**Product:** household robot that vacuums and mops, used with our existing wash dock

**Who and why**
- Families with hard floors, rugs and pets want floors done daily without help.
- Dried spills must be scrubbed, not just wiped.

**Goals**
- Pass under furniture 110 mm high and between legs 400 mm apart. Soft bristles don't count.
- Mass up to 4.2 kg.
- Suction 7,000 Pa; rated power 55 W from a 14.4 V battery.
- 160 minutes a charge on the quiet setting.
- Travel at 0.25 m/s and climb 20 mm door sills.
- Leave rugs with 8 mm pile dry.
- Hold 250 ml of dust and 50 ml of water.
- Map rooms in the dark, stop at stairs, and touch furniture with no more than 5 N.
- The owner empties dust, clears the main brush and changes the mop without tools.

**Dock (fixed; from the robot's centre and the floor)**
- Charging pins, 20 V: 22 mm either side of the centre line, 32 mm high, at the rear.
- Infrared beacon: centre line, 32 mm high.
- Water nozzle: 46 mm to the right, 32 mm high.
- Dust suction: seals on a flat underside 19 mm high, round an opening 128 to 150.5 mm left and 45.5 to 66 mm behind centre.
- Drained wash tray, 290 mm wide, under the rear half.

**Standards**
- IEC 60335-1 and 60335-2-2; laser class 1 to IEC 60825-1; UN 38.3 for the battery.

**Volume and cost**
- 300,000 a year.
- Factory cost up to 95 US dollars, without dock.

**Maker**
- An appliance firm with moulding, pressing, die casting, machining, painting and electronics lines, its own toolroom, and trade suppliers for motors, cells, castings, extrusions, rubber, textiles, springs and turned parts.

**Design reasoning**

## What the rooms ask

At the 4.2 kg limit the robot weighs 41 N. The hardest moment for the wheels is a 20 mm sill with the mop raised. The hardest for balance is the same state, because wet mops hang behind the wheels and nothing under them carries load. The height limit leaves little to stack: dirt, water, battery and air must lie side by side.

| Choice | Taken | Alternative | Why it loses |
|---|---|---|---|
| Plan shape | round, 350 mm | square front, 350 mm wide | its corners sweep 2 × √(175² + 175²) = 495 mm, too much for a 400 mm gap |
| Mapping | spinning laser in a turret | camera alone | needs light; the turret adds 16.5 mm above the deck, which 110 mm allows |
| Mop | two spinning pads | dragged cloth | rubs at 0.3 m/s; a 130 mm pad at 180 rpm rubs at 1.2 m/s at its edge |
| Mop gearbox | worm, motor lying flat | upright motor on four spur stages | 55.6 mm tall in the 54 mm between floor and ceiling |

## Keeping the nose down

The wheels stand on the centre line, so the robot turns on the spot. A caster touches 131 mm ahead. Pads, blower and pump fill the rear; battery and board fill the front. The battery can't move further forward, because the caster's well begins 6 mm ahead of it.

Two steel blocks of 34 × 20 × 35 mm therefore stand beside the caster. They shift the centre of mass by 0.37 kg × 126.5 mm / 3.7 kg = 13 mm. I estimate it at 15 mm ahead of the axle with wet pads; without the blocks it would lie almost on the axle, and the caster would lift whenever the robot pulls away.

## Meeting a 20 mm sill

The bumper's widest edge starts 20.2 mm up, and a ramp below it leads the nose over the sill. A 70 mm wheel meets the edge at 65° from vertical; a 50 mm wheel would meet it at 78°, nearly a wall. A larger one has no room: the well's roof is at 72 mm.

Each wheel hangs on an arm that drops 25°, or 28 mm, to keep grip while the belly rides over. Its spring presses the tyre down with 11 N × 43 / 63 = 7.5 N. With the pads down a wheel carries an estimated 8.3 N. The arm's own weight takes most or all of the 0.8 N between, so it isn't shown that the arm stays on its stop: it has to be weighed, and the spring softened if it lifts. That stop lies over the axle, so a load from above bypasses the pivot.

The wheel's centre lies 11 mm inboard of its bearing, and the cover supports the shaft 21 mm outboard. With the mop raised a wheel carries 41 N × 116 / 131 / 2 = 18 N; that puts 28 N on the bearing and 10 N on the plain hole, to which the gear's teeth add up to 12 N and 46 N.

## What each axis needs and gets

| Axis | Need | Given |
|---|---|---|
| Wheel, 60.6:1 | sill, caster still loaded: 18.2 N × 31.6 mm = 0.58 N m; nose lifted: 0.65 N m | 0.72 N m peak, 0.28 rated |
| Roller, 6.8:1 | allowance 2 N × 20 mm = 0.04 N m | 0.05 N m at 1,200 rpm |
| Side brush, 46.8:1 | allowance 0.3 N × 80 mm = 0.024 N m | 0.03 N m at 180 rpm |
| Mop, 52:1 | 3.7 N × 0.8 × 46 mm = 0.136 N m | 0.16 N m at 180 rpm |
| Mop lift | 6.7 N × 6 mm crank = 0.04 N m | 0.08 N m |
| Laser turntable, 5.8:1 belt | bearing and belt drag, to be measured | 0.003 N m at 300 rpm |

At the wheel's peak the last teeth carry 0.72 N m / 13.2 mm = 54.5 N. With a form factor of 0.33 that is 54.5 / (5.1 × 0.6 × 0.33) = 54 MPa. Acetal yields near 65 MPa at room temperature, and bears less when warm or often loaded, so the driver limits the current; the teeth's life at this peak has to be worked out. The shared idler's teeth, 4.1 mm wide in mesh, would bear only 0.58 N m.

## Dirt and air

The roller's axis is 19 mm up and its radius 20 mm, so it sweeps 1 mm deep. Housing, motor and gearbox pivot together 55 mm ahead of it and follow the floor 1.9 mm down and 4.8 mm up. A soft bellows joins the moving housing to the bin.

Air goes through bin, filter and blower, then out at the rear. The bought blower's 54 mm impeller at 35,000 rpm has a tip speed of 99 m/s; 0.6 × 1.2 × 99² gives 7,000 Pa. A flap in the bin's left end stays shut under suction and opens when the dock draws through its port.

## Lifting the wet pads

A hexagonal spindle slides through the driven gear while it turns. A spring presses the pad down; a crank raises it 10 mm. The tank's standpipe vents it and spills any overfill into the dock's tray.

## Touch, sight and stairs

The bumper moves 3 mm against two leaf springs, and a flag cuts a light beam after 1.5 mm. A camera with two line lasers sees low objects. Four infrared sensors watch for stairs, the front pair 22 mm ahead of the caster's contact.

## Pieces at 300,000 a year

The cost aim settles three things: brushed motors everywhere except the blower; plain ABS for the large mouldings; and one two-step idler for wheels, roller and side brush. Eight go into each robot, 2.4 million a year from one design; only the last idler of each wheel, with a pinion 1 mm longer, and the roller's plain second idler differ.

| Pieces | Material | Process and what it asks |
|---|---|---|
| Chassis, shells, bumper, air duct, chute, bin, tank | ABS | moulded; draft, ribs, cored bosses |
| Wheel arms, gearcases, turret guard | PC-ABS | moulded; straight seats for bearings and pins |
| Windows, laser mounts, key | PC | moulded |
| Gears, pivot clamps | acetal | moulded; worm wheels then hobbed |
| Caster fork and wheel, lift cams | PA6 | moulded |
| Tyres, throat, side brush; roller blades | TPE; TPU | moulded, mostly over hard cores |
| Worms | brass | turned |
| Mop spindles | stainless 430 | sawn hexagon bar, ends turned; magnetic |
| Nose weights | mild steel | sawn flat bar, tapped |
| Caster stem | C10C steel | cold headed |
| Leaf springs, contacts | stainless 301, brass | stamped |
| Wheel springs; mop springs | spring steel; stainless 304 | wound from wire |
| Turret disc | aluminium | stamped, anodised |
| Pads, gaskets, flap, squeegee | fabric, foam, silicone, EPDM | die cut |

Motors, blower, pump, battery, sensors, bearings, pins and screws are bought.

## Leads, assembly and upkeep

The board lies above the battery with sockets on its edges. Leads run round the wells, with slack at the wheel arms and roller housing. Water runs in 4 mm hose.

Gearboxes are built as modules. Caster, weights, roller housing and arms go into the chassis first. Upright, it takes springs, bumper rim, sensors, mop drives, tank, blower, board and laser. Then come top shell and bumper, and from below battery, bottom cover, roller, brush and pads.

The bin lifts out under a magnetic lid, two pinch latches free the roller, and pads peel off. The side brush needs a screwdriver.

## Against the brief

- **Height and gap:** met, 97 mm high and 350 mm wide. As it turns, the pads sweep 366 mm and the side brush's rubber arms 370 mm, still under 400 mm.
- **Mass:** met, 3.7 kg, a tenth of it dead steel.
- **Suction and 55 W:** suction is to be tested. The power is missed with full suction and mop together: blower 40 W, roller 0.04 N m × 126 rad/s = 5 W and pads 2 × 0.136 N m × 18.8 rad/s = 5 W, which the worms' loss doubles, make 55 W before motor losses, wheels and electronics. The blower must slow while the pads turn, or the buyer be asked for a higher rating.
- **160 minutes:** to be tested. 14.4 V × 5.2 Ah = 75 Wh allows a mean of 28 W; at 55 W it lasts 82 minutes.
- **Speed:** met, 82 rpm × π × 70 mm = 0.3 m/s against 0.25.
- **Sill:** to be tested. At 4.2 kg a wheel needs 0.58 N m with the caster loaded, but the wheels' reaction, 2 × 0.58 = 1.16 N m, beats the weight's 41 N × 15 mm = 0.62 N m and lifts the nose. A wheel then needs 20.6 N × 31.6 mm = 0.65 N m; at 3.7 kg it needs 0.57. The shared idler's teeth would stop at 0.58, so the last gears are 1 mm wider and the driver allows 0.72, a tenth more than the need. Grip is unproven: friction alone would have to reach 2.1, so the tyre's lugs must catch the edge, and be cut deeper if they slip.
- **Dry rugs:** to be tested; the 10 mm lift clears 8 mm pile, but a wet pad may drip.
- **Scrubbing dried spills:** to be tested. A strip 2 mm wide between the pads stays unscrubbed, so the second pass runs 10 mm to the side.
- **Dust and water:** water met, about 65 ml against 50. The bin's room is about 280 ml, but only some 110 lie below the mouth of its inlet chimney: whether 250 stay in is to be tested, and the chimney must grow if dust falls back. The small tank means frequent refills.
- **Mapping in the dark:** to be tested.
- **Touch under 5 N:** missed at full speed. Stopping 3.7 kg from 0.3 m/s within the bumper's 3 mm takes ½ × 3.7 × 0.3² / 0.003 = 56 N. The rotors of the wheel motors push on until the tyres slip: with the pads raised and an assumed friction of 0.8 that adds 32 N × 0.8 = 26 N, 82 N in all. So the robot creeps the last 50 mm up to what laser or camera sees at 0.03 m/s. At that speed the tyres hold, and the rotors, geared 60.6:1, add an estimated 5 kg to what must stop: ½ × 8.7 × 0.03² / 0.003 = 1.3 N on average, and about twice that at the end of the springs' travel. Each approach costs 1.5 s. Would the buyer accept a harder knock on what neither sees? The turret has no switch, so a bar between 81 and 97 mm high strikes it unnoticed; its guard must yield and work one. How the guard is sprung and guided, and where the switch sits, has to be worked out: only 1.8 mm lie between guard and rotor, and 0.1 mm between guard and surround.
- **Stairs:** to be tested; 22 mm at 0.3 m/s leaves 73 ms.
- **Tool-free care:** met for bin, roller and pads.
- **Dock:** met; all ports and contacts are at the given places, and the pads span 262 mm of the tray's 290.
- **Standards:** to be tested.
- **Cost:** not costed; brushed motors, shared gears and ABS serve it, but parts and labour must be added up against 95 dollars.
- **Volume:** not shown; the shaped plastics are all moulded, but cavities, cycle times and assembly time for 300,000 a year have to be worked out.

The model that follows has neither the yielding guard nor its switch. Release waits for both, for the buyer's answers, for every test and sum named above, for a climb over a 20 mm sill and for a measured knock on bumper and turret.

design.py (build123d, millimetres) builds the pieces and their assembly, and ends with product, the parts list, where each made piece names the folder of its shop programs. Its other words: bodies: what moves as one, the first standing still; joins: how the copies of a body hold; joints: a tree, each at 0 in the pose drawn; stops: copies that meet at the end of a range; couples: gears, screws, belts and cables; followers: pushed along until they touch; rolls: how it runs on the floor; springs: their two ends; cables: drawn only; order: each copy with the way it comes from, and how far; show: about six seconds of the product at work; along: threaded on before the wire is fixed; bends: pressed aside as the other moves; yearly: how many are made in a year; spec: the ratings, loads, sizes and flows of such a product; drives: what moves each axis. Part 1 of 5:

FILE: design.py
"""Robot vacuum and mop, 350 x 97. It faces -y; its right side, with the side brush, is -x."""

import math

from build123d import *


# ---------------------------------------------------------------- sizes
# Moulding and fastening
SHELL = 2.5  # wall of the chassis and the skin
WALL = 2
THIN = 1.6  # wall of small mouldings
RIB = 1.3
DRAFT = 1
LEAN = 0.6  # draft of ribs, bosses and bores
SHUT_OFF = 3  # lean of steel that shuts on steel
PLAY = 0.2
PRESS, PIN_STRAIN, BOND = 0.08, 0.01, 0.1  # interference on a diameter; strain round a pin in PC-ABS, which is also shut in at both ends; play of a glued seat
LAND, LEAD_IN = 2.5, 0.3  # the straight part of a moulded seat, and the chamfer at its mouth
BIG_BOSS, BIG_PILOT, BIG_CLEAR = 6, 2.35, 3.3  # for tapping screws ST2.9
SMALL_BOSS, SMALL_PILOT, SMALL_CLEAR = 4.6, 1.8, 2.5  # for tapping screws ST2.2
BIG_DEPTH, SMALL_DEPTH = 8.5, 6
HOOK_W, HOOK_T, HOOK_BARB = 10, 1.4, 0.6
PEG_D, PEG_H = 1.8, 1.6  # keeps a part from turning about its one screw

# Levels
FLOOR = 19  # underside of the chassis
FLOOR_TOP = FLOOR + SHELL
BELLY = 11
CEILING = 75.5
SHELL_TOP = CEILING + SHELL
DECK = SHELL_TOP + SHELL
HEIGHT = 97

# Skin
BODY_R = 175
SKIN_R = 174  # at the top of the bumper rim; the wall leans in by DRAFT
RIM_BOTTOM, RIM_TOP, RIM_INNER_R = 18, 24, 169.5
RIM_RAMP, RIM_WALL_R = 2.2, 171.6  # the lower edge rides up a threshold of 20
BUMPER_TOP, BUMPER_LIP_R, BUMPER_LIP_END, BUMPER_END = 78.3, 164.5, -23, -2
BUMPER_TRAVEL = 3
RIM_SCREW_R, RIM_SCREW_ANGLES = 168.9, (-80, -52, -20, 20, 52, 80)  # from the front
RIM_BOSS_TOP = 32
GUIDES = [(56, -146), (-56, -146), (162, -14), (-162, -14)]  # posts in the rim's slots and windows
GUIDE_D, FLAG_X, FLAG_Y, FLAG_T = 4.6, 86, (-141.5, -136.5), 1.4
BUMPER_SKEW = math.degrees(math.atan(BUMPER_TRAVEL / 2 / GUIDES[2][0]))  # a knock on one side swings it about the nose, until that end is right back
LEAF_ANGLE, LEAF_R, LEAF_TOP = 42, 163.5, 69  # bumper springs
LEAF_T, LEAF_W, LEAF_MIDDLE, LEAF_TAB, LEAF_BEND_R, LEAF_WING = 0.25, 6, 16, 7.5, 1.6, 12
COVER_R, LID_R, LID_STEP, SEAM = 161.5, 169.5, -19, 0.4
SHELL_R, SKIRT_START = 160.5, 2.5
APRON, APRON_Z = [(-54, -46), (-38, -30), (-24, 24), (30, 38), (46, 54)], 62  # inner wall behind the bumper, in degrees from the front
BEZEL_W, BEZEL_Z, BEZEL_CORNER = 107, (28, 71), 8
PANE_W, PANE_Z, PANE_CORNER = 60, (31, 69), 7
SLIT_X, SLIT_W, SLIT_Z = 46.5, 2, (39, 60)
SIDE_WINDOW_Y, SIDE_WINDOW_Z, SIDE_WINDOW_CORNER = (-50, -12), (32, 62), 4
LEDGE, LEDGE_T = 2.5, 1.2  # glue flanges behind the wall
KEY_Y, KEY_W, KEY_L, KEY_PITCH, KEY_TRAVEL = -128, 20, 36, 16, 0.25
KEY_FLOAT, KEY_FLANGE, KEY_LEDGE = 0.4, 1.2, 75.8  # the key rests on its switches, captive between the cover and a ledge of the shell
VENT_X, VENT_PITCH, VENTS, VENT_W, VENT_Z = 60, 4.4, 8, 2.2, (41, 57)
PORT_Z, CONTACT_X, REFILL_X = 32, 22, -46  # dock face
HINGE_X, HINGE_Y, HINGE_Z, HINGE_W, HINGE_PIN, HINGE_R, LID_OPEN = 115, -73, 75.8, 12, 4, (11.6, 15.6), 100
MAGNET, LID_MAGNET, MAGNET_GAP = (6, 3), (0, 155), 0.5  # two magnets hold the lid shut with about 5 N
COVER_SCREWS = [(40, -150), (-40, -150)] + [(s * HINGE_X + x, -66.5) for s in (1, -1) for x in (13, -13)]  # a pair at each hinge takes the stop of the open lid
COVER_BOSS_Z = 73.4
PILLARS = [(72, -140), (-72, -140), (72, -53), (-72, -53), (138, 90), (-138, 90), (103, 126), (-103, 126)]
PILLAR_TOP, SHELL_GATE = 67, (-15, 14)

# Lidar
LIDAR_Y = -63
CAP_R, DISC_D, DISC_T, SURROUND_R, SURROUND_TAIL = 34, 65, 0.4, 43.3, 28
SCAN_Z, POST_W, REAR_POST_X = (80.9, 89.6), 4.6, 21
ROTOR_R, ROTOR_Z, OPTICS_Z, OPTICS_X, LIDAR_POSE = 30.5, (72.4, 92.6), 85, 15, -21
GUARD_Z, GUARD_R = 73.8, 44.5
GUARD_SCREWS, GUARD_REST = [(45, -16), (-45, -16), (22, 42), (-22, 42)], (0, -42)  # each stands over a prop of the chassis
LIDAR_BASE_Z, LIDAR_SCREWS = 60, [(27, -30), (-27, -30), (28, 30), (-28, 30)]
LIDAR_BEARING, LIDAR_BEARING_Z = (25, 37, 7), 62.5  # 6805
LIDAR_MOTOR_Y, LIDAR_MOTOR_Z = 45, 65
BELT_Z, BELT_D, TABLE_R, PULLEY_R = 71.3, 1.5, 28.3, 4.25  # groove floors
TABLE_Z, CORE_Z, ENCODER_R, ENCODER_TEETH = 72, 76, 23.6, 15
ROTOR_SCREWS, CORE_SCREWS = [(19, 14), (-19, 14)], [(18, 2), (-18, 2)]

# Gears. One pinion and one two-step idler serve the wheels, the roller and the side brush.
MODULE, SHIFT, BACKLASH = 0.6, 0.3, 0.1
PINION_TEETH, IDLER_TEETH, WHEEL_TEETH = 13, 34, 44
STAGE = MODULE * (PINION_TEETH + IDLER_TEETH) / 2
GEAR_FACE, OUTPUT_FACE, PINION_L, IDLER_L, FIRST_PLANE, PLANE_STEP = 3.2, 4.2, 4.2, 7.8, 2.5, 3.7
WHEEL_FACE, WHEEL_IDLER_L = 5.2, 8.8  # the last pair of a drive wheel is 1 wider, to climb a sill
PIN_D, PIN_L, PIN_BOSS = 2, 12, 4.4
CASE_R, POST_R, CASE_DEPTH = 13.1, 5, 18.5  # the case round an idler and round a screw post; its inner depth
SMALL_BEARING = (8, 16, 5)  # 688
HEX, JOURNAL_D = 6, 6
PIVOT_D, CLAMP_W, CLAMP_PITCH = 4, 6, 12

# Motors: can diameter, can length, boss diameter, boss height, shaft diameter, shaft length, screw spacing, thread
WHEEL_MOTOR = (27.7, 32.6, 10, 2, 2.3, 9, 16, 2.5)
ROLLER_MOTOR = (27.7, 37.8, 10, 2, 2.3, 12, 16, 2.5)
MOP_MOTOR = (27.7, 32.6, 10, 2, 2.3, 12, 16, 2.5)
BRUSH_MOTOR = (24.4, 18, 6.4, 1.7, 2, 8, 17, 2)
LIDAR_MOTOR = (24.4, 12.3, 6, 1.2, 2, 8, 17, 2)
MOTOR_THREAD = 3.5

# Drive wheels; places are (y, z)
TRACK, WHEEL_D, WHEEL_W, HUB_D, LUGS = 232, 70, 20, 55, 20
AXLE, ARM_PIVOT, ARM_MOTOR = (0, WHEEL_D / 2), (-63, FLOOR), (-53, 37)
ARM_X, ARM_DROP, ARM_ZIGZAG = 127.5, 25, 28  # the motor's face; degrees of drop (28 mm); lie of the gear train
ARM_STEP_Y, ARM_LOW_DEPTH, ARM_DEPTH = -35.6, 11.2, 19.5
ARM_POSTS = [(-41, 24.5), (-20, 26), (8.5, 50.5)]
ARM_STOP_Y, ARM_STOP_Z = (0, 13), 56.5  # the pad over the axle that carries the robot
DROP_STOP_Y, DROP_STOP_Z = -42.3, (57.5, 61.5)  # the end of the chassis' rib, where the horn's heel meets it at full drop
HORN, HORN_R, HORN_ROOT, HORN_ROOT_R = (-65.5, 62), 4.5, (-62, 45), 9
SPRING_X, SPRING_D, SPRING_WIRE, SPRING_SLOT = 136, 8.5, 0.7, 10
FINGER_Y, FINGER_T, SPRING_POST_Y, SPRING_POST_T = (-58, -55.3), 3, (34.5, 37), 2.8  # the spring's loops lie over this finger of the horn and over a post
PIVOT_X = (79, 149)  # ends of the arm's pin
DROP_SWITCH_X, DROP_SWITCH_TRAVEL, SLEEVE_D, SLEEVE_L = 105.5, 2, 32.4, 26
DROP_SPARE = 0.6  # travel that is left in the switch with the wheel folded up
DROP_CAM_R, DROP_CAM_T, DROP_CAM_FALL, DROP_CAM_ANGLES = 35.9, 1.7, 2.1, (62, 84, 91.5, 99.5)  # about the pivot: start, end of its web, of its dwell and of its ramp

# Roller
ROLLER_AXIS, ROLLER_D, ROLLER_PIVOT_Y, ROLLER_POSE = (-5, FLOOR), 40, -60, 45  # blades and bristles sweep 1 deep
ROLLER_SINK, ROLLER_FLOAT = 2, 5  # degrees: the roller follows the floor 1.9 down and 4.8 up
ROLLER_X, CORE_D, SLEEVE_OD, BLADE_TWIST, BRISTLE_T, BRISTLE_GROOVE = (-81, 73), 20, 25, 28, 1.5, 1.8
TUNNEL_R, TUNNEL_X, TUNNEL_FLANGE, GUARD_Z0 = 21, (-90, 84), 26, -14
ROLLER_ARM_X, ROLLER_PIN_END = (45, 55), 62.5
ROLLER_MOTOR_AT, ROLLER_POSTS, ROLLER_CASE_DEPTH = (-22, 55), [(-19, 35), (5, 53.5)], 12.6
GUARD_HOOKS, GUARD_CATCH, CAP_W = [(25, -1), (-25, -1), (55, 1), (-55, 1)], 8, 20
LATCH_TAB, LATCH_BAR = (12, 11), 7  # width and reach of a pinch tab; length of the torsion bar on each side of it
SPOUT_X, SPOUT_Z, SPOUT_END = 28, (2, 17), 23.5
THROAT_X, THROAT_TOP, THROAT_WALL, THROAT_FLANGE_Y, THROAT_SQUEEZE = 31, 44.5, 0.8, 31.4, 0.4
THROAT_FOLDS, THROAT_FOLD, THROAT_FLANK, THROAT_VALLEY, THROAT_CUFF = 3, 2.5, 0.8, 0.4, 2.1
SQUEEGEE, SQUEEGEE_Y, SQUEEGEE_TOP = (168, 8.7, 1), 20.9, -10

# Side brush
BRUSH_AT, BRUSH_R, BRUSH_ARMS, BRUSH_POSE = (-117, -93), 80, 3, 176
BRUSH_HUB_R, BRUSH_HUB_Z, BRUSH_ARM_R, BRUSH_ARM_Z, BRUSH_DROOP, TUFT_D = 12, (5.5, 15.5), 36, 11, 10, 2.5
BRUSH_CORE_D, BRUSH_STAR_R, BRUSH_STAR_Z = 11, 8.5, (6.7, 8.3)  # the hard hub inside the rubber
BRUSH_FACE_Z, BRUSH_POSTS, BRUSH_EARS = 42.2, [(2.5, 14.5), (40, 7), (21, -11.6)], [(30, 31.5), (-14.5, -9.5)]

# Caster
CASTER_Y, CASTER_TRAIL, CASTER_D, CASTER_W, COWL_R, COWL_Z = -138, 7, 22, 23, 19, (7, 26)
COWL_RAMP = ((-COWL_R, 17), (CASTER_TRAIL - CASTER_D / 2, COWL_Z[0]))  # carries the belly's slope on to the wheel
COWL_NOTCH, THRUST_D = (12, 18), 6  # the wheel trails out under the back of the cowl, and the fork swivels on a narrow ring
STEM_HEAD, STEM_GROOVE = (6.6, 1.3), (3.2, 0.65)  # the groove takes DIN 6799 3.2
CASTER_ROOF, STEM_D, STEM_BOSS_TOP, CASTER_AXLE = 30, 4, 52, (3, 28)

# Mops
MOP_X, MOP_Y, PAD_D, PAD_T, PAD_HOLE, MOP_LIFT = 66, 98, 130, 5, 34, 10
MOP_TEETH, MOP_PINION_TEETH, WORM_WHEEL_TEETH, WORM_D, WORM_L, WORM_CUT, WORM_HUB = 36, 18, 26, 6.6, 13, 6.6, 3.6
WORM_WHEEL_FACE, WORM_PIN_Z, WORM_PIN_L = 4, 26, 18
WORM_ANGLE = math.degrees(math.atan(MODULE / WORM_D))
SET_SCREW, SHAFT_FLAT, HOOK_TAPE = (2, 3), 0.85, (120, 88, 0.6)
MOP_SPLIT, MOP_FACE_X, MOP_PIPE_END, MOP_CASE = 39.2, 23.5, 52, (-15, 23.5, -15, 22.5, 9)
MOP_LOWER, MOP_UPPER, MOP_LOWER_Z, MOP_UPPER_Z, MOP_SEAL = (15, 24, 5), (12, 21, 5), 24.7, 43.7, (15, 21, 3)  # bearings 6802 and 6801
MOTOR_VENT = (3, 5, 9)  # width, length and place of the slot in a can, which keys the mop motors
MOP_SCREWS, MOP_EARS = [(34, 19.5), (34, -19.5), (-18.5, 6)], [(-10, 26.5), (46, -19.5)]
SPINDLE_GROOVE, SPINDLE_THREAD = (4, 0.75), (3, 6, 9)  # for DIN 6799 4; M3, with its tapped and drilled depth
SPINDLE_Z, CLIP_Z, MOP_SPRING_TOP, COLLAR_D = (10, 58.2), 18, 39.5, 25
LIFT_FACE_X, LIFT_MOTOR, LIFT_STRAP_X, CAM_PIN, CAM_WEB = 25, (12, 10, 24), 40, 4, (7, 2.5)
MOP_SINK = 2  # the cam drops so far clear of the collar, and the spring presses the pad on the floor
CAM_R = (MOP_LIFT + MOP_SINK) / 2
CAM_POSE = math.degrees(math.acos(1 - MOP_SINK / CAM_R))  # from hanging straight down to where it meets the collar
LIFT_Z = SPINDLE_Z[1] - CAM_PIN / 2 + CAM_R - MOP_SINK
NOZZLE_AT = (47, 130)

# Air and water
BIN_X, BIN_Y, BIN_TOP, BIN_CATCH, INLET_Z, FILTER_X, FILTER_Z = 84, (32, 78), 74, 11, (25, 41), 38, 28
BIN_CORNER, BIN_GASKET_T, BIN_LID_Z, BIN_TONGUE, BIN_WELL_X = 5, 1.5, 75, 4.5, BIN_X + 4.4
FILTER_BACK, FILTER_GASKET, FILTER_WINDOW = 79.6, (82, 48, 3), (70, 39)
FLAP_Y, FLAP_Z, FLAP, FLAP_PEGS, FLAP_HOLE, PEG_HEAD = 58.7, 38.5, (27, 32, 1.5, 3), [(-8, 13.2), (8, 13.2)], 3, (5, 0.6)
EMPTYING_W, EMPTYING_Z, CHUTE_TOP = 23.5, (24.5, 44.5), 48.1  # the opening in the bin's left end
CHUTE_CORNERS, CHUTE_PORT = [(83.5, 43), (153, 43), (153, 65), (145, 74.4), (83.5, 74.4)], (128, 150.5, 45.5, 66, 4)  # the dock seals on the port, behind the left wheel and clear of the pad
GASKET = (47, 32, 3)
DUCT_FACE_Y, DUCT_DEPTH, DUCT_TOP, PLENUM_TOP, PLENUM_R = 81.6, 10, 74.5, 35, 25
BLOWER_AT, BLOWER_Z, BLOWER_R, BLOWER_H, BLOWER_INLET, BLOWER_OUTLET, BLOWER_NOZZLE, BLOWER_LUGS = (0, 126), 37, 34, 21, 30, 22, 41, [(42, -4), (-42, -4)]
TANK_CORNERS, TANK_TOP, TANK_AT = [(-91.5, 43), (-162.5, 43), (-151.5, 73), (-91.5, 73)], 65, (-125, 50)
TANK_PORTS, TANK_PORT_Y, TANK_PORT_Z = (-121, -129), 64, 69.5
OVERFLOW_AT, OVERFLOW_D, OVERFLOW_BORE, OVERFLOW_TOP = (-101, 62), 8, 4.8, 62.5
PUMP_AT, PUMP_ANGLE, PUMP_PITCH, PUMP_BARBS = (-73, 140), 27, 30, [(-8.6, 0), (8.6, 2.6), (8.6, -2.6)]

# Chassis
CHASSIS_R, BAY_X, BAY_Y, BAY_ROOF = 163, 102, (-36, 27), 46.8
WELL_ROOF, ARM_ROOF, MOTOR_ROOF, BATTERY_ROOF, WELL_STEP_Y = 72, 67.2, 56, 52.5, 23.5
BATTERY, BATTERY_AT = (137, 38, 38), (5.5, -92)  # eight 18650 cells
BELLY_R, BELLY_SCREWS = 141, [(73, -120), (-73, -120), (30, -52), (-30, -52)]
WEIGHT, WEIGHT_AT, WEIGHT_PITCH, WEIGHT_THREAD = (34, 20, 35), (46.5, -126.5), 17, (3, 7, 10)  # M3, with its tapped and drilled depth
CLIFFS, CLIFF_SIZE = [(34, -153, 12.5), (-34, -153, -12.5), (159, 16, -90), (-159, 16, 90)], (18, 8)
SPEAKER_AT, CARPET_AT, CARPET_D = (74, 134), (114, -95), 14
FRONT_SENSOR_SCREWS, FRONT_SENSOR_Z, FRONT_SENSOR_PLUG_Y = [(14, -146), (-14, -146)], 40, -153
BARRIER_Y, EDGE_SENSOR_AT, EDGE_SENSOR_Z, REAR_SCREW_Y, LOW_BOSS = -130, (-157.5, -44), 39, 162, 27
PLUG, MOTOR_PLUG_R, BATTERY_LEAD, BATTERY_PITCH = (7, 3.4, 2.5), 9, (9.5, 32), 3.96
CLIFF_H, CARPET_H, PUMP_H, PUMP_BARB_Z = 11, 10, 34, 15
EDGE_PLUG, BARRIER_PLUG, RECEIVER_PLUG = (-1.25, 15, 14), (0, -0.3, 6), (0, 7, 10)
BARRIER_EAR, EDGE_PEG, RECEIVER_PEG, VALVE_PEG, DROP_PEG = 8, (0, 10), (0, 6.5), (0, -5), (0, 4.5)
BOARD_Z, BOARD_T = 63, 1.6
BOARD_TOP = BOARD_Z + BOARD_T
BOARD_HALF = [(0, -146), (50, -146), (107, -106), (107, -72), (49.5, -72), (49.5, -92), (30, -111), (0, -111)]
BOARD_HOLE, BATTERY_PLUG = 2.7, (79, -103)
BOARD_SCREWS, BOARD_RESTS = [(24, -121), (-24, -121), (60, -96), (-60, -96)], [(96, -73.6), (-96, -73.6)]


# Loudspeaker and key switches
SPEAKER_D = 28  # outside diameter
SPEAKER_H = 5  # depth over all
SPEAKER_RIM = 2  # width of the gasket on the rim
SPEAKER_RIM_H = 0.6  # gasket thickness
SPEAKER_TRAY = 2.6  # basket depth, rim to floor
SPEAKER_FLOOR = 22  # diameter of the basket's floor
SPEAKER_CUP = 13.5  # magnet cup diameter
SPEAKER_VENT = 2.2  # vents in the floor
TACT_SWITCH_W = 6  # body, both ways
TACT_SWITCH_H = 5  # height of the button's top over the board
TACT_SWITCH_HB = 3.5  # height of the body over the board
TACT_SWITCH_BUTTON = 3.5  # button diameter
TACT_SWITCH_RIM = 5  # height of the button's round part; below H if a square head for a cap stands on it
TACT_SWITCH_SQ = 0.0  # side of the square head, 0 if none
TACT_SWITCH_PX = 8  # terminals apart along x, middle of hole or pad
TACT_SWITCH_PY = 4.5  # terminals apart along y
TACT_SWITCH_LEG = 0.7  # terminal width
TACT_SWITCH_PIN = 0  # terminal length below the board's top, 0 for surface mount
TACT_SWITCH_SPAN = 9  # width over the terminals

# ---------------------------------------------------------------- sketches and features
def polar(r, angle, about=(0, 0)):
    return about[0] + r * math.cos(math.radians(angle)), about[1] + r * math.sin(math.radians(angle))


def heading(a, b):
    return math.degrees(math.atan2(b[1] - a[1], b[0] - a[0]))


def turned(point, angle, about=(0, 0)):
    return polar(math.dist(point, about), heading(about, point) + angle, about)


def lean(height, draft=DRAFT):
    return height * math.tan(math.radians(draft))


def rect(x0, x1, y0, y1, r=0):
    with BuildSketch() as sketch:
        with Locations(((x0 + x1) / 2, (y0 + y1) / 2)):
            if r:
                RectangleRounded(abs(x1 - x0), abs(y1 - y0), r)
            else:
                Rectangle(abs(x1 - x0), abs(y1 - y0))
    return sketch.sketch


def box(w, l, at=(0, 0), r=0):
    return rect(at[0] - w / 2, at[0] + w / 2, at[1] - l / 2, at[1] + l / 2, r)


def disc(d, *centres):
    with BuildSketch() as sketch:
        with Locations(*(centres or [(0, 0)])):
            Circle(d / 2)
    return sketch.sketch


def hexagon(across_flats):
    with BuildSketch() as sketch:
        RegularPolygon(across_flats / 2, 6, major_radius=False)
    return sketch.sketch


def outline(*corners):
    """A polygon; a corner (x, y, r) is rounded."""
    points = [c[:2] for c in corners]
    if sum(a[0] * b[1] - a[1] * b[0] for a, b in zip(points, points[1:] + points[:1])) < 0:
        points.reverse()
    with BuildSketch() as sketch:
        Polygon(*points, align=None)
        for x, y, r in (c for c in corners if len(c) == 3):
            fillet(sketch.vertices().sort_by_distance((x, y, 0))[0], r)
    return sketch.sketch


def hull(circles, grow=0):
    """The line round circles (centre, r), as a belt would lie."""
    circles = [(c, r + grow) for c, r in circles]
    touch = [max(circles, key=lambda k: k[0][0] * math.cos(t) + k[0][1] * math.sin(t) + k[1]) for t in (math.radians(a / 2) for a in range(720))]
    ring = [k for k, before in zip(touch, touch[-1:] + touch) if k is not before]
    normals = [heading(a, b) - math.degrees(math.acos((ra - rb) / math.dist(a, b))) for (a, ra), (b, rb) in zip(ring, ring[1:] + ring[:1])]
    with BuildSketch() as sketch:
        with BuildLine():
            for (c, r), (c2, r2), start, end in zip(ring, ring[1:] + ring[:1], normals[-1:] + normals, normals):
                ThreePointArc(polar(r, start, c), polar(r, start + (end - start) % 360 / 2, c), polar(r, end, c))
                Line(polar(r, end, c), polar(r2, end, c2))
        make_face()
    return sketch.sketch


def slot(a, b, width):
    return hull([(a, width / 2), (b, width / 2)])


def sector(r0, r1, start, end):
    with BuildSketch() as sketch:
        with BuildLine():
            ThreePointArc(polar(r1, start), polar(r1, (start + end) / 2), polar(r1, end))
            Line(polar(r1, end), polar(r0, end))
            ThreePointArc(polar(r0, end), polar(r0, (start + end) / 2), polar(r0, start))
            Line(polar(r0, start), polar(r1, start))
        make_face()
    return sketch.sketch


def around(sketch, angles):
    return [sketch.rotate(Axis.Z, a) for a in angles]


def evenly(count, first=0):
    return [first + 360 * k / count for k in range(count)]


def prisms(sketch, z0, z1, draft=0, on=Plane.XY):
    """Solids from z0 to z1 along the plane's normal; with draft they narrow toward z1."""
    solids = []
    for face in (f for s in (sketch if isinstance(sketch, list) else [sketch]) for f in s.faces()):
        solid = Solid.extrude(face.translate((0, 0, z0)), (0, 0, z1 - z0))
        if draft:
            sides = [f for f in solid.faces() if abs(f.normal_at().Z) < 0.01]
            solid = solid.draft(sides, Plane((0, 0, z0), z_dir=(0, 0, z1 - z0)), draft)
        solids.append(solid.moved(on.location))
    return solids


def prism(sketch, z0, z1, draft=0, on=Plane.XY):
    return prisms(sketch, z0, z1, draft, on)[0]


def pad(sketch, z0, z1, draft=0, on=Plane.XY):
    add(prisms(sketch, z0, z1, draft, on))


def pocket(sketch, z0, z1, draft=0, on=Plane.XY):
    add(prisms(sketch, z0, z1, draft, on), mode=Mode.SUBTRACT)


def trim(sketch, z0, z1, draft=0, on=Plane.XY):
    add(prisms(sketch, z0, z1, draft, on), mode=Mode.INTERSECT)


def lathe(*profile, at=(0, 0), mode=Mode.ADD):
    """Revolves corners (r, z) or (r, z, fillet) about an upright axis."""
    section = Plane.XZ.shift_origin((0, 0, 0)).location * outline(*profile).face()
    return revolve(section.translate((*at, 0)), Axis((*at, 0), (0, 0, 1)), mode=mode)


def bosses(centres, root, tip, big=False):
    """Screw bosses that widen toward their root."""
    d = BIG_BOSS if big else SMALL_BOSS
    pad(disc(d + 2 * lean(abs(tip - root), LEAN), *centres), root, tip, LEAN)


def pilots(centres, mouth, way, big=False, depth=None):
    depth = depth or (BIG_DEPTH if big else SMALL_DEPTH)
    pocket(disc(BIG_PILOT if big else SMALL_PILOT, *centres), mouth, mouth + way * depth, LEAN)


def fitted_round(d, root, end, flare, lead, at, mode):
    way, length = math.copysign(1, end - root), abs(end - root)
    land = min(LAND, length - lead)
    r = d / 2 + flare * lean(length - lead - land)
    corners = [(0, 0), (d / 2, 0), (d / 2, land), (r, length - lead), (r + flare * lead, length), (0, length)]
    lathe(*dict.fromkeys((round(x, 4), round(root + way * z, 4)) for x, z in corners), at=at, mode=mode)


def seat(d, floor, mouth, at=(0, 0), lead=LEAD_IN):
    """A bore that is straight where it grips, and opens from there to its mouth."""
    fitted_round(d, floor, mouth, 1, lead, at, Mode.SUBTRACT)


def spigot(d, root, tip):
    """A shaft that is straight where it grips, and narrows from there to its tip."""
    fitted_round(d, root, tip, -1, LEAD_IN, (0, 0), Mode.ADD)


def hook(catch, tongue=0):
    """A snap arm that stands at the origin and catches, toward -y, on an edge at height catch; a fingertip lifts it by its tongue."""
    reach, nose, end = -HOOK_BARB - PLAY, catch + 2.6, catch + 2.6 + tongue
    tip = [(HOOK_T - 0.2, end), (0.3, end), (0.2, nose)] if tongue else [(HOOK_T - 0.15, end), (0.3, end)]
    side = outline((0, 0), (HOOK_T, 0), *tip, (reach, catch + 0.5), (reach, catch), (0.1, catch))
    return prism(side, -HOOK_W / 2, HOOK_W / 2, on=Plane.YZ) & prism(box(HOOK_W, 10), 0, end + 0.4, LEAN)


def hook_window(catch):
    """The steel that forms a hook's barb, through the wall that it stands on."""
    side = outline((0, -WALL - 1), (0, 0), (0.1, catch), (-THIN, catch), (-THIN - lean(catch + WALL + 1, SHUT_OFF), -WALL - 1))
    return prism(side, -HOOK_W, HOOK_W, on=Plane.YZ) & prism(box(HOOK_W + 2 * PLAY, 10), catch + PLAY, -WALL - 2, -SHUT_OFF)


def pressed(d):
    """The hole in PC-ABS for a steel pin."""
    return d * (1 - PIN_STRAIN)


def mirrored(part, about):
    with BuildPart() as twin:
        add(part)
        mirror(about=about, mode=Mode.REPLACE)
    return twin.part


# ---------------------------------------------------------------- skin
FRONT = Plane.XZ  # sketches in x and z, lengths toward -y
SIDE = Plane.YZ  # sketches in y and z, lengths toward +x


def skin_r(z, inset=0):
    return SKIN_R - inset - lean(z - RIM_TOP)


def skin(inset, z0=BELLY, z1=HEIGHT):
    return prism(disc(2 * skin_r(z0, inset)), z0, z1, DRAFT).rotate(Axis.Z, 90)


def on_rim(r, angle):
    """A place at an angle from the front."""
    return polar(r, angle - 90)


def bezel_outline(grow=0):
    return rect(-BEZEL_W / 2 - grow, BEZEL_W / 2 + grow, BEZEL_Z[0] - grow, BEZEL_Z[1] + grow, BEZEL_CORNER + grow)


def pane_outline(grow=0):
    return rect(-PANE_W / 2 - grow, PANE_W / 2 + grow, PANE_Z[0] - grow, PANE_Z[1] + grow, PANE_CORNER + grow)


def side_window_outline(grow=0):
    return rect(SIDE_WINDOW_Y[0] - grow, SIDE_WINDOW_Y[1] + grow, SIDE_WINDOW_Z[0] - grow, SIDE_WINDOW_Z[1] + grow, SIDE_WINDOW_CORNER + grow)


def front_layer(sketch, outer, inner):
    return (prism(sketch, 100, 200, on=FRONT) & skin(outer)) - skin(inner)


def side_layer(sketch, outer, inner):
    return (prism(sketch, -100, -200, on=SIDE) & skin(outer)) - skin(inner)


def key_outline(grow=0):
    reach = (KEY_L - KEY_W) / 2
    return slot((0, -reach), (0, reach), KEY_W + 2 * grow)


RIM_SCREWS = [on_rim(RIM_SCREW_R, a) for a in RIM_SCREW_ANGLES]
LEAF_SCREWS = [on_rim(LEAF_R - LEAF_TAB, s * LEAF_ANGLE) for s in (1, -1)]


def bumper_half():
    return prism(rect(-200, 200, -200, BUMPER_END), RIM_TOP, DECK, LEAN)


def make_bumper():
    lip = BUMPER_TOP - SHELL
    with BuildPart() as bumper:
        lathe((skin_r(RIM_TOP, SHELL), RIM_TOP), (SKIN_R, RIM_TOP), (skin_r(BUMPER_TOP), BUMPER_TOP, 1.8), (BUMPER_LIP_R, BUMPER_TOP),
              (BUMPER_LIP_R, lip + 0.3), (skin_r(lip - 0.3, SHELL), lip - 0.3))
        add(bumper_half(), mode=Mode.INTERSECT)
        add(skin(SHELL, lip - 1) & prism(rect(-200, 200, BUMPER_LIP_END, 10), lip - 1, DECK), mode=Mode.SUBTRACT)
        pocket(rect(-200, 200, BUMPER_LIP_END, 10), SHELL_TOP - 0.3, DECK)  # the ends swing in under the lid
        pad(around(rect(-1.6, 1.6, -RIM_SCREW_R, -SKIN_R + 1), RIM_SCREW_ANGLES), RIM_BOSS_TOP, RIM_TOP, LEAN)
        bosses(RIM_SCREWS, RIM_BOSS_TOP, RIM_TOP)
        pilots(RIM_SCREWS, RIM_TOP, 1)
        pocket(bezel_outline(), 100, 200, on=FRONT)
        pocket(side_window_outline(), -100, -200, on=SIDE)
    return bumper.part


RIM_CREST = RIM_BOTTOM + RIM_RAMP


def rim_half(level):
    return prism(rect(-200, 200, -200, BUMPER_END), RIM_CREST, level, LEAN)


def guide_window(x, y):
    """Lets an end of the bumper go straight back, in and back, or out while the other end is struck"""
    side, rest, back = math.copysign(lean(y - GUIDES[0][1], BUMPER_SKEW), x), y - PLAY / 2, y - BUMPER_TRAVEL + PLAY / 2
    return hull([(at, (GUIDE_D + PLAY) / 2) for at in ((x, rest), (x - side, rest), (x, back), (x + side, back))])


def make_bumper_rim():
    under = RIM_TOP - WALL
    with BuildPart() as rim:
        lathe((RIM_INNER_R, RIM_TOP), (SKIN_R + 0.2, RIM_TOP), (BODY_R, RIM_CREST + 1), (BODY_R, RIM_CREST), (BODY_R - WALL, RIM_BOTTOM), (RIM_WALL_R + 0.2, RIM_BOTTOM), (RIM_WALL_R, under), (RIM_INNER_R, under))
        add(rim_half(RIM_TOP) + rim_half(RIM_BOTTOM), mode=Mode.INTERSECT)
        pad(disc(5.8, *RIM_SCREWS), under, RIM_TOP)
        # Tongues that slide on the chassis, and a flag at each front corner
        pad([rect(x - 5.5, x + 5.5, y - 16.5, y + 5) for x, y in GUIDES[:2]], under, RIM_TOP)
        pad([rect(x - math.copysign(5.5, x), x + math.copysign(10, x), y - 9, y + 6) for x, y in GUIDES[2:]], under, RIM_TOP)
        pad([rect(x - 3, x + 3, FLAG_Y[0] - 7, FLAG_Y[1] - 1) for x in (FLAG_X, -FLAG_X)], under, RIM_TOP)
        pad([rect(x - FLAG_T / 2, x + FLAG_T / 2, *FLAG_Y) for x in (FLAG_X, -FLAG_X)], under, RIM_TOP + 6, LEAN)
        pocket([slot((x, y + PLAY), (x, y - BUMPER_TRAVEL + PLAY / 2), GUIDE_D + PLAY) for x, y in GUIDES[:2]], under, RIM_TOP)
        pocket([guide_window(*at) for at in GUIDES[2:]], under, RIM_TOP)
        pocket(disc(SMALL_CLEAR, *RIM_SCREWS), under, RIM_TOP)
    return rim.part


def make_bezel():
    with BuildPart() as bezel:
        add(front_layer(bezel_outline(-0.1), 0, SHELL))
        add(front_layer(bezel_outline(LEDGE), SHELL, SHELL + LEDGE_T))
        add(front_layer(pane_outline(0.1), -1, SHELL), mode=Mode.SUBTRACT)
        add(front_layer(pane_outline(1), -1, 0.6), mode=Mode.SUBTRACT)
        pocket(pane_outline(-LEDGE), 100, 200, on=FRONT)
        for x in (SLIT_X, -SLIT_X):
            add(front_layer(slot((x, SLIT_Z[0] + 1), (x, SLIT_Z[1] - 1), SLIT_W), -1, 0.8), mode=Mode.SUBTRACT)
    return bezel.part


def make_front_pane():
    with BuildPart() as pane:
        add(front_layer(pane_outline(), 0.3, SHELL))
    return pane.part


def make_side_window():
    (y0, y1), (z0, z1) = SIDE_WINDOW_Y, SIDE_WINDOW_Z
    with BuildPart() as window:
        add(side_layer(side_window_outline(-0.1), 0, SHELL))
        ledge = rect(y0 - LEDGE, y1 + LEDGE, z0 + SIDE_WINDOW_CORNER, z1 + LEDGE, LEDGE) - rect(y0 + THIN, y1 - THIN, z0, z1 - THIN, LEDGE)
        add(side_layer(ledge, SHELL, SHELL + LEDGE_T))
    return window.part


def surround_outline(grow=0):
    return slot((0, 0), (0, SURROUND_TAIL), 2 * (SURROUND_R + grow))


def deck_plate(r):
    return lathe((0, SHELL_TOP), (r, SHELL_TOP), (r, DECK, 1.4), (0, DECK), mode=Mode.PRIVATE)


def make_front_cover():
    with BuildPart() as cover:
        add(deck_plate(COVER_R))
        trim(rect(-200, 200, -200, LIDAR_Y - SEAM / 2), SHELL_TOP, DECK)
        pocket(disc(2 * SURROUND_R + SEAM, (0, LIDAR_Y)), SHELL_TOP, DECK)
        pocket(Pos(0, KEY_Y) * key_outline(PLAY), SHELL_TOP, DECK)
        bosses(COVER_SCREWS, SHELL_TOP, COVER_BOSS_Z)
        pilots(COVER_SCREWS, COVER_BOSS_Z, 1, depth=5.5)
    return cover.part


CATCH_MAGNET_Z = SHELL_TOP - 2 * MAGNET[1] - MAGNET_GAP


def surround_gate_relief():
    """Under the lid's edge, clear of the mark of the surround's gate"""
    return prism(box(7, 2, (0, LIDAR_Y + SURROUND_TAIL + SURROUND_R)), SHELL_TOP, SHELL_TOP + 1.5, SHUT_OFF)


def make_lid():
    edge = LIDAR_Y + SEAM / 2
    with BuildPart() as lid:
        add(deck_plate(COVER_R) & prism(rect(-200, 200, edge, LID_STEP), SHELL_TOP, DECK))
        add(deck_plate(LID_R) & prism(rect(-200, 200, LID_STEP, 200), SHELL_TOP, DECK))
        pocket(outline((edge, SHELL_TOP), (edge + 0.7, SHELL_TOP), (edge, DECK - 0.5)), -200, 200, on=SIDE)  # clears the cover as it opens
        pocket(Pos(0, LIDAR_Y) * surround_outline(SEAM / 2), SHELL_TOP, DECK)
        add(surround_gate_relief(), mode=Mode.SUBTRACT)
        pocket(disc(9, SHELL_GATE), SHELL_TOP, SHELL_TOP + 0.5)  # clears the mark of the top shell's gate
        pad([box(RIB, 9, (x + s * (HINGE_W + RIB + PLAY) / 2, edge + 7)) for x in (HINGE_X, -HINGE_X) for s in (1, -1)], SHELL_TOP, SHELL_TOP - 1.5)
        pad(disc(MAGNET[0] + 2 * RIB, LID_MAGNET) - disc(MAGNET[0] + BOND, LID_MAGNET), SHELL_TOP, SHELL_TOP - MAGNET[1])
    return lid.part


def make_lid_hinge():
    """A goose neck about its pin; the foot is welded under the lid."""
    top, arm = SHELL_TOP - HINGE_Z, -LID_OPEN
    with BuildPart() as hinge:
        neck = sector(*HINGE_R, arm - 5, 8) + slot((0, 0), polar(sum(HINGE_R) / 2, arm), 2 * top) + rect(HINGE_R[0] + 0.5, HINGE_R[1] + 8, -0.4, top)
        pad(neck, 0, HINGE_W / 2, LEAN)
        pad(disc(HINGE_PIN), 0, HINGE_W / 2 + 4)
        mirror(about=Plane.XY)
    return hinge.part


def make_key():
    flange = SHELL_TOP - KEY_FLOAT
    with BuildPart() as key:
        pad(key_outline(1.5), flange - KEY_FLANGE, flange)
        pad(key_outline(), flange, DECK + 0.2, LEAN)
        chamfer(key.faces().sort_by(Axis.Z)[-1].edges(), 0.4)
        pocket(key_outline(-THIN), flange - KEY_FLANGE, DECK - 1.4, LEAN)
        pad(disc(3, (0, KEY_PITCH / 2), (0, -KEY_PITCH / 2)), DECK - 1.4, BOARD_TOP + TACT_SWITCH_H, LEAN)
    return key.part


def dock_openings():
    vents = [box(VENT_W, VENT_Z[1] - VENT_Z[0], (s * (VENT_X + k * VENT_PITCH), sum(VENT_Z) / 2), 1) for k in range(VENTS) for s in (1, -1)]
    ports = [box(12, 9, (s * CONTACT_X, PORT_Z), 2) for s in (1, -1)] + [disc(8, (0, PORT_Z), (REFILL_X, PORT_Z))]
    return prisms(vents + ports, -125, -200, on=FRONT)


def skirt_half():
    return prism(rect(-200, 200, SKIRT_START, 200), FLOOR, DECK, LEAN)


DECK_RIBS = [(-98, y, 36, y) for y in (-9, 6, 22)] + [(x, -9, x, 22) for x in (-98, -66, -32, 2, 36)] + [(-98, -9, -98, -42), (-66, -9, -66, -42), (-98, -42, -66, -42)]
DECK_RIBS += [(s * x0, y0, s * x1, y1) for s in (1, -1) for x0, y0, x1, y1 in ((30, 95, 30, 162), (46, 116, 46, 158), (86, 116, 86, 142), (30, 116, 94, 116), (30, 142, 86, 142))]
DECK_RIBS += [(96, y, 152, y) for y in (48, 72)] + [(x, 48, x, 72) for x in (96, 124, 152)]


def make_top_shell():
    hinges = [(s * HINGE_X, HINGE_Y) for s in (1, -1)]
    with BuildPart() as shell:
        lathe((skin_r(FLOOR, SHELL), FLOOR), (skin_r(FLOOR), FLOOR), (skin_r(SHELL_TOP), SHELL_TOP, 1.8), (0, SHELL_TOP), (0, CEILING), (skin_r(CEILING, SHELL), CEILING))
        add(skirt_half(), mode=Mode.INTERSECT)
        pad(disc(2 * SHELL_R) + (disc(2 * LID_R - 2) & rect(-200, 200, LID_STEP, 20)), CEILING, SHELL_TOP)
        pad([sector(SHELL_R - 2.6, SHELL_R - 0.6, a - 90, b - 90) for a, b in APRON], CEILING, APRON_Z, LEAN)
        pad([box(HINGE_W + 13, 9, at, 1) for at in hinges], CEILING, HINGE_Z - 4, LEAN)
        pad(disc(9.4, *COVER_SCREWS), CEILING, COVER_BOSS_Z - THIN, DRAFT)
        pocket([box(HINGE_W + 8.6, HINGE_PIN + PLAY, at) for at in hinges], HINGE_Z, SHELL_TOP)
        for x, y in hinges:
            pocket(disc(HINGE_PIN + PLAY, (y, HINGE_Z)), x - HINGE_W / 2 - 4.3, x + HINGE_W / 2 + 4.3, on=SIDE)
        pocket([rect(x - HINGE_W / 2 - 0.3, x + HINGE_W / 2 + 0.3, y - 7, y + 25) for x, y in hinges], HINGE_Z - 5, SHELL_TOP)
        pocket([rect(x - HINGE_W / 2 - 2, x + HINGE_W / 2 + 2, y + 11, y + 25) for x, y in hinges], CEILING, SHELL_TOP)
        pocket(disc(SMALL_BOSS + 1, *COVER_SCREWS), SHELL_TOP, COVER_BOSS_Z, DRAFT)
        pocket(disc(SMALL_CLEAR, *COVER_SCREWS), COVER_BOSS_Z, COVER_BOSS_Z - THIN)
        bosses(PILLARS, CEILING, PILLAR_TOP, big=True)
        pilots(PILLARS, PILLAR_TOP, 1, big=True)
        bosses(LEAF_SCREWS, CEILING, LEAF_TOP)
        pilots(LEAF_SCREWS, LEAF_TOP, 1, depth=7)
        fence = box(LEAF_NECK, THIN, (0, LEAF_FOOT + THIN / 2))  # squares a spring's tab
        pad([Pos(*at) * Rot(0, 0, s * LEAF_ANGLE) * fence for at, s in zip(LEAF_SCREWS, (1, -1))], CEILING, LEAF_TOP - 1.2, LEAN)
        pad(box(2 * THROAT_X, WALL, (0, BAY_Y[1] + 0.8)), CEILING, THROAT_TOP + 0.5, LEAN)  # closes the throat's slot
        pad([slot((x0, y0), (x1, y1), RIB + 0.2) for x0, y0, x1, y1 in DECK_RIBS], CEILING, CEILING - 6, LEAN)
        pad(box(30, RIB + 0.2, TANK_AT), CEILING, TANK_TOP + THIN, LEAN)  # holds the tank down
        pocket(rect(-BIN_X - 6, BIN_X + 6, BIN_Y[0] - 2, BIN_Y[1] + 6, 2), CEILING, SHELL_TOP)
        cup = CATCH_MAGNET_Z + MAGNET[1]
        pad(disc(13.4, LID_MAGNET), CEILING, cup - THIN, DRAFT)
        pad(disc(9.4, LID_MAGNET), cup - THIN, CATCH_MAGNET_Z - THIN, DRAFT)
        pocket(disc(10, LID_MAGNET), SHELL_TOP, cup, DRAFT)
        pocket(disc(MAGNET[0] + BOND, LID_MAGNET), cup, CATCH_MAGNET_Z)
        pad(Pos(0, KEY_Y) * key_outline(2.1 + THIN), CEILING, KEY_LEDGE - THIN)
        pocket(Pos(0, KEY_Y) * key_outline(2.1), KEY_LEDGE, SHELL_TOP)
        pocket(Pos(0, KEY_Y) * key_outline(-0.5), KEY_LEDGE - THIN, KEY_LEDGE)
        turret = disc(2 * GUARD_R + 0.6) + box(9, 3, (0, -GUARD_R)) + [slot((0, 0), at, 9.6) for at in GUARD_SCREWS]
        pocket(Pos(0, LIDAR_Y) * turret, KEY_LEDGE - THIN, SHELL_TOP)
        pocket(box(36, 16, (0, LID_R + 2), 4), SHELL_TOP, SHELL_TOP - 1.2)  # lets a fingernail under the lid
        add(dock_openings(), mode=Mode.SUBTRACT)
    return shell.part


def scan_windows(way):
    """What is open between the turret's posts, in front (1) or behind (-1)."""
    half = POST_W / 2
    spans = [(half, 50), (-50, -half)] if way > 0 else [(-50, -REAR_POST_X - half), (-REAR_POST_X + half, REAR_POST_X - half), (REAR_POST_X + half, 50)]
    return prisms([rect(a, b, SCAN_Z[0] + PLAY, SCAN_Z[1] - PLAY, 1.8) for a, b in spans], 0, way * 60, -LEAN, on=FRONT)


def turret_room():
    ring, roof = SCAN_Z[0] - 0.5, HEIGHT - DISC_T - WALL
    return lathe((0, GUARD_Z), (CAP_R + 5.4, GUARD_Z), (CAP_R + 2, ring - WALL), (CAP_R - 1.7, ring - THIN), (CAP_R - WALL, roof), (0, roof), mode=Mode.PRIVATE)


def make_turret_guard():
    ring, bed = SCAN_Z[0] - 0.5, HEIGHT - DISC_T
    with BuildPart() as guard:
        pad(disc(2 * GUARD_R) + [slot((0, 0), at, 9) for at in GUARD_SCREWS], GUARD_Z, GUARD_Z + WALL)
        lathe((0, GUARD_Z + WALL), (CAP_R + 6.5, GUARD_Z + WALL), (CAP_R + 3.4, ring - 0.3), (CAP_R + 0.3, ring), (CAP_R, HEIGHT, 1.2), (DISC_D / 2 + 0.1, HEIGHT),
              (DISC_D / 2 + 0.1, bed), (0, bed))
        add(turret_room(), mode=Mode.SUBTRACT)
        add(scan_windows(1) + scan_windows(-1), mode=Mode.SUBTRACT)
        pocket(disc(SMALL_CLEAR, *GUARD_SCREWS), GUARD_Z, GUARD_Z + WALL)
    return guard.part


def make_turret_disc():
    with BuildPart() as plate:
        pad(disc(DISC_D), 0, DISC_T)
    return plate.part


def make_turret_surround():
    foot = GUARD_Z + WALL
    with BuildPart() as surround:
        pad(surround_outline(), SHELL_TOP, DECK)
        pad(disc(2 * SURROUND_R), SHELL_TOP, foot)
        lathe((0, foot), (CAP_R + 6.6, foot), (CAP_R + 6.6, foot + 0.8), (SURROUND_R - 1, DECK), (0, DECK), mode=Mode.SUBTRACT)
    return surround.part


# ---------------------------------------------------------------- gears and gearcases
def gear(teeth, shift=0, backlash=BACKLASH):
    """Involute spur teeth, 20 degrees, with one tooth on +x."""
    pressure = math.radians(20)
    pitch = MODULE * teeth / 2
    base, tip, root = pitch * math.cos(pressure), pitch + MODULE * (1 + shift), pitch - MODULE * (1.25 - shift)

    def half(r):
        roll = math.acos(min(base / r, 1))
        return math.degrees((math.pi / 2 + 2 * shift * math.tan(pressure)) / teeth - backlash / 4 / pitch + math.tan(pressure) - pressure - math.tan(roll) + roll)

    start = max(base, root)
    flank = [start, start + 0.45 * (tip - start), tip]
    with BuildSketch() as sketch:
        with BuildLine():
            for a in evenly(teeth):
                for side in (1, -1):
                    ThreePointArc(*(polar(r, a + side * half(r)) for r in flank))
                    if root < base:
                        Line(polar(root, a + side * half(base)), polar(base, a + side * half(base)))
                Line(polar(tip, a - half(tip)), polar(tip, a + half(tip)))
                Line(polar(root, a + half(start)), polar(root, a + 360 / teeth - half(start)))
        make_face()
    return sketch.sketch


def meshing(at, teeth, mate_at, mate_teeth, mate_angle):
    """The angle at which a gear's teeth stand in its mate's gaps."""
    line = heading(mate_at, at)
    return line + 180 + 180 / teeth - (mate_angle - line) * mate_teeth / teeth


def elbow(a, b, reach_a, reach_b):
    """The centre that lies so far from a and from b, left of the line between them."""
    span = math.dist(a, b)
    return polar(reach_a, heading(a, b) + math.degrees(math.acos((reach_a**2 + span**2 - reach_b**2) / (2 * reach_a * span))), a)


def plane(k):
    return FIRST_PLANE + k * PLANE_STEP


def motor_screws(train, motor):
    return [polar(motor[6] / 2, heading(*train[:2]) + a, train[0]) for a in (90, -90)]


def stepped(train, last=IDLER_L):
    """Centre, lower face and length of each two-step idler between the motor and the output."""
    return [(at, plane(k), last if k == len(train) - 3 else IDLER_L) for k, at in enumerate(train[1:-1])]


ARM_TRAIN = [ARM_MOTOR, polar(STAGE, ARM_ZIGZAG, ARM_MOTOR)]
ARM_TRAIN += [polar(STAGE, -ARM_ZIGZAG, ARM_TRAIN[1])]
ARM_TRAIN += [elbow(ARM_TRAIN[2], AXLE, STAGE, MODULE * (PINION_TEETH + WHEEL_TEETH) / 2), AXLE]
ARM_CASE = [(at, CASE_R) for at in ARM_TRAIN[:-1]] + [(AXLE, CASE_R + MODULE * (WHEEL_TEETH - IDLER_TEETH) / 2)] + [(at, POST_R) for at in ARM_POSTS]
ROLLER_TRAIN = [ROLLER_MOTOR_AT, polar(STAGE, -20, ROLLER_MOTOR_AT)]
ROLLER_TRAIN += [elbow(ROLLER_TRAIN[1], ROLLER_AXIS, STAGE, MODULE * IDLER_TEETH), ROLLER_AXIS]
ROLLER_IDLERS = [(ROLLER_TRAIN[1], plane(0), IDLER_L), (ROLLER_TRAIN[2], plane(1), GEAR_FACE)]
ROLLER_CASE = [(at, CASE_R + 0.3) for at in ROLLER_TRAIN] + [(at, POST_R) for at in ROLLER_POSTS]
ROLLER_EARS = [(ROLLER_AXIS[0] + s * TUNNEL_FLANGE, FLOOR + 4) for s in (1, -1)]
BRUSH_TRAIN = [polar(STAGE, 168, (2 * STAGE, STAGE)), (2 * STAGE, STAGE), (2 * STAGE, 0), (STAGE, 0), (0, 0)]
BRUSH_CASE = [(at, CASE_R) for at in BRUSH_TRAIN] + [(at, POST_R) for at in BRUSH_POSTS]
MOP_IDLER_Y = (WORM_D + MODULE * WORM_WHEEL_TEETH) / 2
MOP_IDLER = (math.sqrt((MODULE * (MOP_TEETH + MOP_PINION_TEETH) / 2) ** 2 - MOP_IDLER_Y**2), MOP_IDLER_Y)


def pin_foot(z, length):
    return max(0.5, z + (length - PIN_L) / 2)


def plate_features(train, motor, idlers, posts):
    """On a gear plate: the motor's seat, a boss for each idler's pin, and posts (place, height) for the cover."""
    for at, z, length in idlers:
        pad(disc(PIN_BOSS, at), WALL, z - PLAY, LEAN)
        pocket(disc(pressed(PIN_D), at), z - PLAY, pin_foot(z, length))
    for at, height in posts:
        bosses([at], WALL, height)
        pilots([at], height, -1, depth=height - THIN)
    pocket(disc(motor[2] + 0.1, train[0]), 0, WALL)
    pocket(disc(motor[7] + 0.3, *motor_screws(train, motor)), 0, WALL)


def bearing_seat(at):
    bore, outside, width = SMALL_BEARING
    pad(disc(outside + 4, at), 0, WALL - width - 1.5, LEAN)
    seat(outside - PRESS, WALL - width, WALL, at)
    pocket(disc(outside - 3, at), WALL - width, WALL - width - 1.5, 3)

def cover_features(idlers, posts):
    """In a gear cover: a boss (idler, depth) over each idler, and the screws' holes."""
    for (at, z, length), depth in idlers:
        pad(disc(PIN_BOSS, at), depth, z + length + PLAY, LEAN)
        seat(PIN_D + 0.15, pin_foot(z, length) + PIN_L + 0.1, z + length + PLAY, at)
    for at, depth in posts:
        pocket(disc(SMALL_CLEAR, at), depth, depth + WALL)


def output_gear(teeth, shift, k, depth, face=OUTPUT_FACE):
    """Runs in a 688 bearing and in the cover, and ends in a hexagon."""
    bore, _, width = SMALL_BEARING
    end = WALL - width
    with BuildPart() as part:
        pad(gear(teeth, shift), plane(k), plane(k) + face)
        pad(disc(bore + 2.4), plane(k), WALL, LEAN)
        spigot(bore + PRESS, WALL, end)
        pad(hexagon(HEX), end, end - 7.2, LEAN)
        pad(disc(JOURNAL_D + 3), plane(k) + face, depth - PLAY)
        pad(disc(JOURNAL_D), depth - PLAY, depth + WALL)
        pocket(disc(3.4), depth + WALL, WALL + 0.5, LEAN)
        pilots([(0, 0)], end - 7.2, 1, big=True)
    return part.part


def pinion(motor):
    with BuildPart() as part:
        pad(gear(PINION_TEETH, SHIFT), 0, PINION_L)
        pocket(disc(motor[4] - PRESS), 0, PINION_L)
    return part.part


def make_motor_pinion():
    return pinion(WHEEL_MOTOR)


def make_brush_pinion():
    return pinion(BRUSH_MOTOR)


def two_step_idler(length):
    with BuildPart() as idler:
        pad(gear(IDLER_TEETH, -SHIFT), 0, GEAR_FACE)
        pad(gear(PINION_TEETH, SHIFT), GEAR_FACE, length)
        pocket(disc(PIN_D + 0.1), 0, length)
    return idler.part


def make_idler_gear():
    return two_step_idler(IDLER_L)


def make_wheel_idler():
    return two_step_idler(WHEEL_IDLER_L)


def make_plain_idler():
    with BuildPart() as idler:
        pad(gear(IDLER_TEETH, -SHIFT), 0, GEAR_FACE)
        pocket(disc(PIN_D + 0.1), 0, GEAR_FACE)
    return idler.part


def make_pivot_clamp():
    ends = [(0, s * CLAMP_PITCH / 2) for s in (1, -1)]
    with BuildPart() as clamp:
        pad(slot(*ends, CLAMP_W), 0, -WALL)
        add(prism(disc(PIVOT_D + 3.4), -CLAMP_W / 2, CLAMP_W / 2, on=SIDE) & prism(box(CLAMP_W, 12), 0, -5, DRAFT))
        pocket(disc(PIVOT_D + PLAY), -CLAMP_W, CLAMP_W, on=SIDE)
        pocket(disc(SMALL_CLEAR, *ends), 0, -WALL)
    return clamp.part


# ---------------------------------------------------------------- drive wheels
def arm_depth(at):
    return ARM_LOW_DEPTH if at[0] < ARM_STEP_Y else ARM_DEPTH


FINGER_FOOT, FINGER_X = HORN[1] - 3, [SPRING_X - ARM_X + s * FINGER_T / 2 for s in (-1, 1)]


def spring_finger():
    """Its barb keeps the loop on as the arm drops."""
    (front, back), z = FINGER_Y, HORN[1]
    return outline((front, FINGER_FOOT - 1), (front, z + 0.8), (front - 0.8, z + 1.8), (front - 0.8, z + 3), (back - 0.4, z + 3), (back - 0.2, FINGER_FOOT - 1))


def behind_finger():
    return prism(rect(FINGER_Y[0] - 1.5, FINGER_Y[1] + 2, FINGER_FOOT - 1, HORN[1] + 4), 0, FINGER_X[0], 3)


def drop_cam():
    """Keeps the drop switch pressed for 17 degrees, and lets it change over at 21, when the wheel hangs 24 down."""
    start, web, dwell, end = DROP_CAM_ANGLES
    middle = DROP_CAM_R - DROP_CAM_T / 2
    ramp = slot(polar(middle, dwell), polar(middle - DROP_CAM_FALL, end), DROP_CAM_T)
    return Pos(*ARM_PIVOT) * (sector(DROP_CAM_R - DROP_CAM_T, DROP_CAM_R, start, dwell) + sector(DROP_CAM_R - 4, DROP_CAM_R - 1, start, web) + ramp)


def make_left_wheel_arm():
    """The gear plate that swings: x and y are the robot's y and z, and z points outboard."""
    y, top = DROP_STOP_Y, DROP_STOP_Z[1]
    dropped = ((y - HORN_R, top), (y, top), (y, top - 9), (y + 10, top - 17), (y - HORN_R, top - 17))
    heel = outline(*(turned(p, ARM_DROP, ARM_PIVOT) for p in dropped))  # a flat that meets the chassis at full drop, and a web at the horn's root
    with BuildPart() as arm:
        horn, stop = hull([(HORN, HORN_R), (HORN_ROOT, HORN_ROOT_R)]), rect(*ARM_STOP_Y, AXLE[1], ARM_STOP_Z, 1)
        pad(hull(ARM_CASE + [(ARM_MOTOR, SLEEVE_D / 2)]) + horn + stop + hull([(ARM_PIVOT, 4.2), (ARM_MOTOR, 11)]) + heel, 0, WALL)
        pad(disc(8.4, ARM_PIVOT), WALL, 16, DRAFT)
        pocket(disc(pressed(PIVOT_D), ARM_PIVOT), 0, 7.5)
        pocket(disc(PIVOT_D + 0.35, ARM_PIVOT), 16, 7.5, DRAFT)
        pad(rect(HORN[0] - 1, FINGER_Y[1], FINGER_FOOT - 2.2, FINGER_FOOT), 0, FINGER_X[1], LEAN)
        pad(spring_finger(), *FINGER_X)
        pad(disc(SLEEVE_D, ARM_MOTOR), 0, -SLEEVE_L, LEAN)
        pad(drop_cam(), 0, 1 - SLEEVE_L, LEAN)
        pocket(disc(WHEEL_MOTOR[0] + 1.2, ARM_MOTOR), -SLEEVE_L, 0, LEAN)
        bearing_seat(AXLE)
        plate_features(ARM_TRAIN, WHEEL_MOTOR, stepped(ARM_TRAIN, WHEEL_IDLER_L), [(at, arm_depth(at)) for at in ARM_POSTS])
    return arm.part


def make_right_wheel_arm():
    return mirrored(make_left_wheel_arm(), Plane.YZ)


def make_left_arm_cover():
    with BuildPart() as cover:
        pad(hull(ARM_CASE), WALL, ARM_DEPTH + WALL, DRAFT)
        pocket(rect(-90, ARM_STEP_Y, 0, 90), ARM_DEPTH + WALL, ARM_LOW_DEPTH + WALL, DRAFT)
        room = prism(hull(ARM_CASE, -THIN), WALL, ARM_DEPTH, DRAFT) - prism(rect(-90, ARM_STEP_Y + THIN, 0, 90), ARM_DEPTH, ARM_LOW_DEPTH, DRAFT)
        add(room, mode=Mode.SUBTRACT)
        cover_features([(idler, arm_depth(idler[0])) for idler in stepped(ARM_TRAIN, WHEEL_IDLER_L)], [(at, arm_depth(at)) for at in ARM_POSTS])
        pocket(disc(JOURNAL_D + 0.15, AXLE), ARM_DEPTH, ARM_DEPTH + WALL)
    return cover.part


def make_right_arm_cover():
    return mirrored(make_left_arm_cover(), Plane.YZ)


def make_wheel_gear():
    return output_gear(WHEEL_TEETH, -SHIFT, 3, ARM_DEPTH, WHEEL_FACE)


def hub_envelope():
    with BuildPart() as drum:
        pad(disc(HUB_D), 0, WHEEL_W / 2, DRAFT)
        pad(disc(HUB_D + 2), 0, 1)  # keys the tyre
        mirror(about=Plane.XY)
    return drum.part
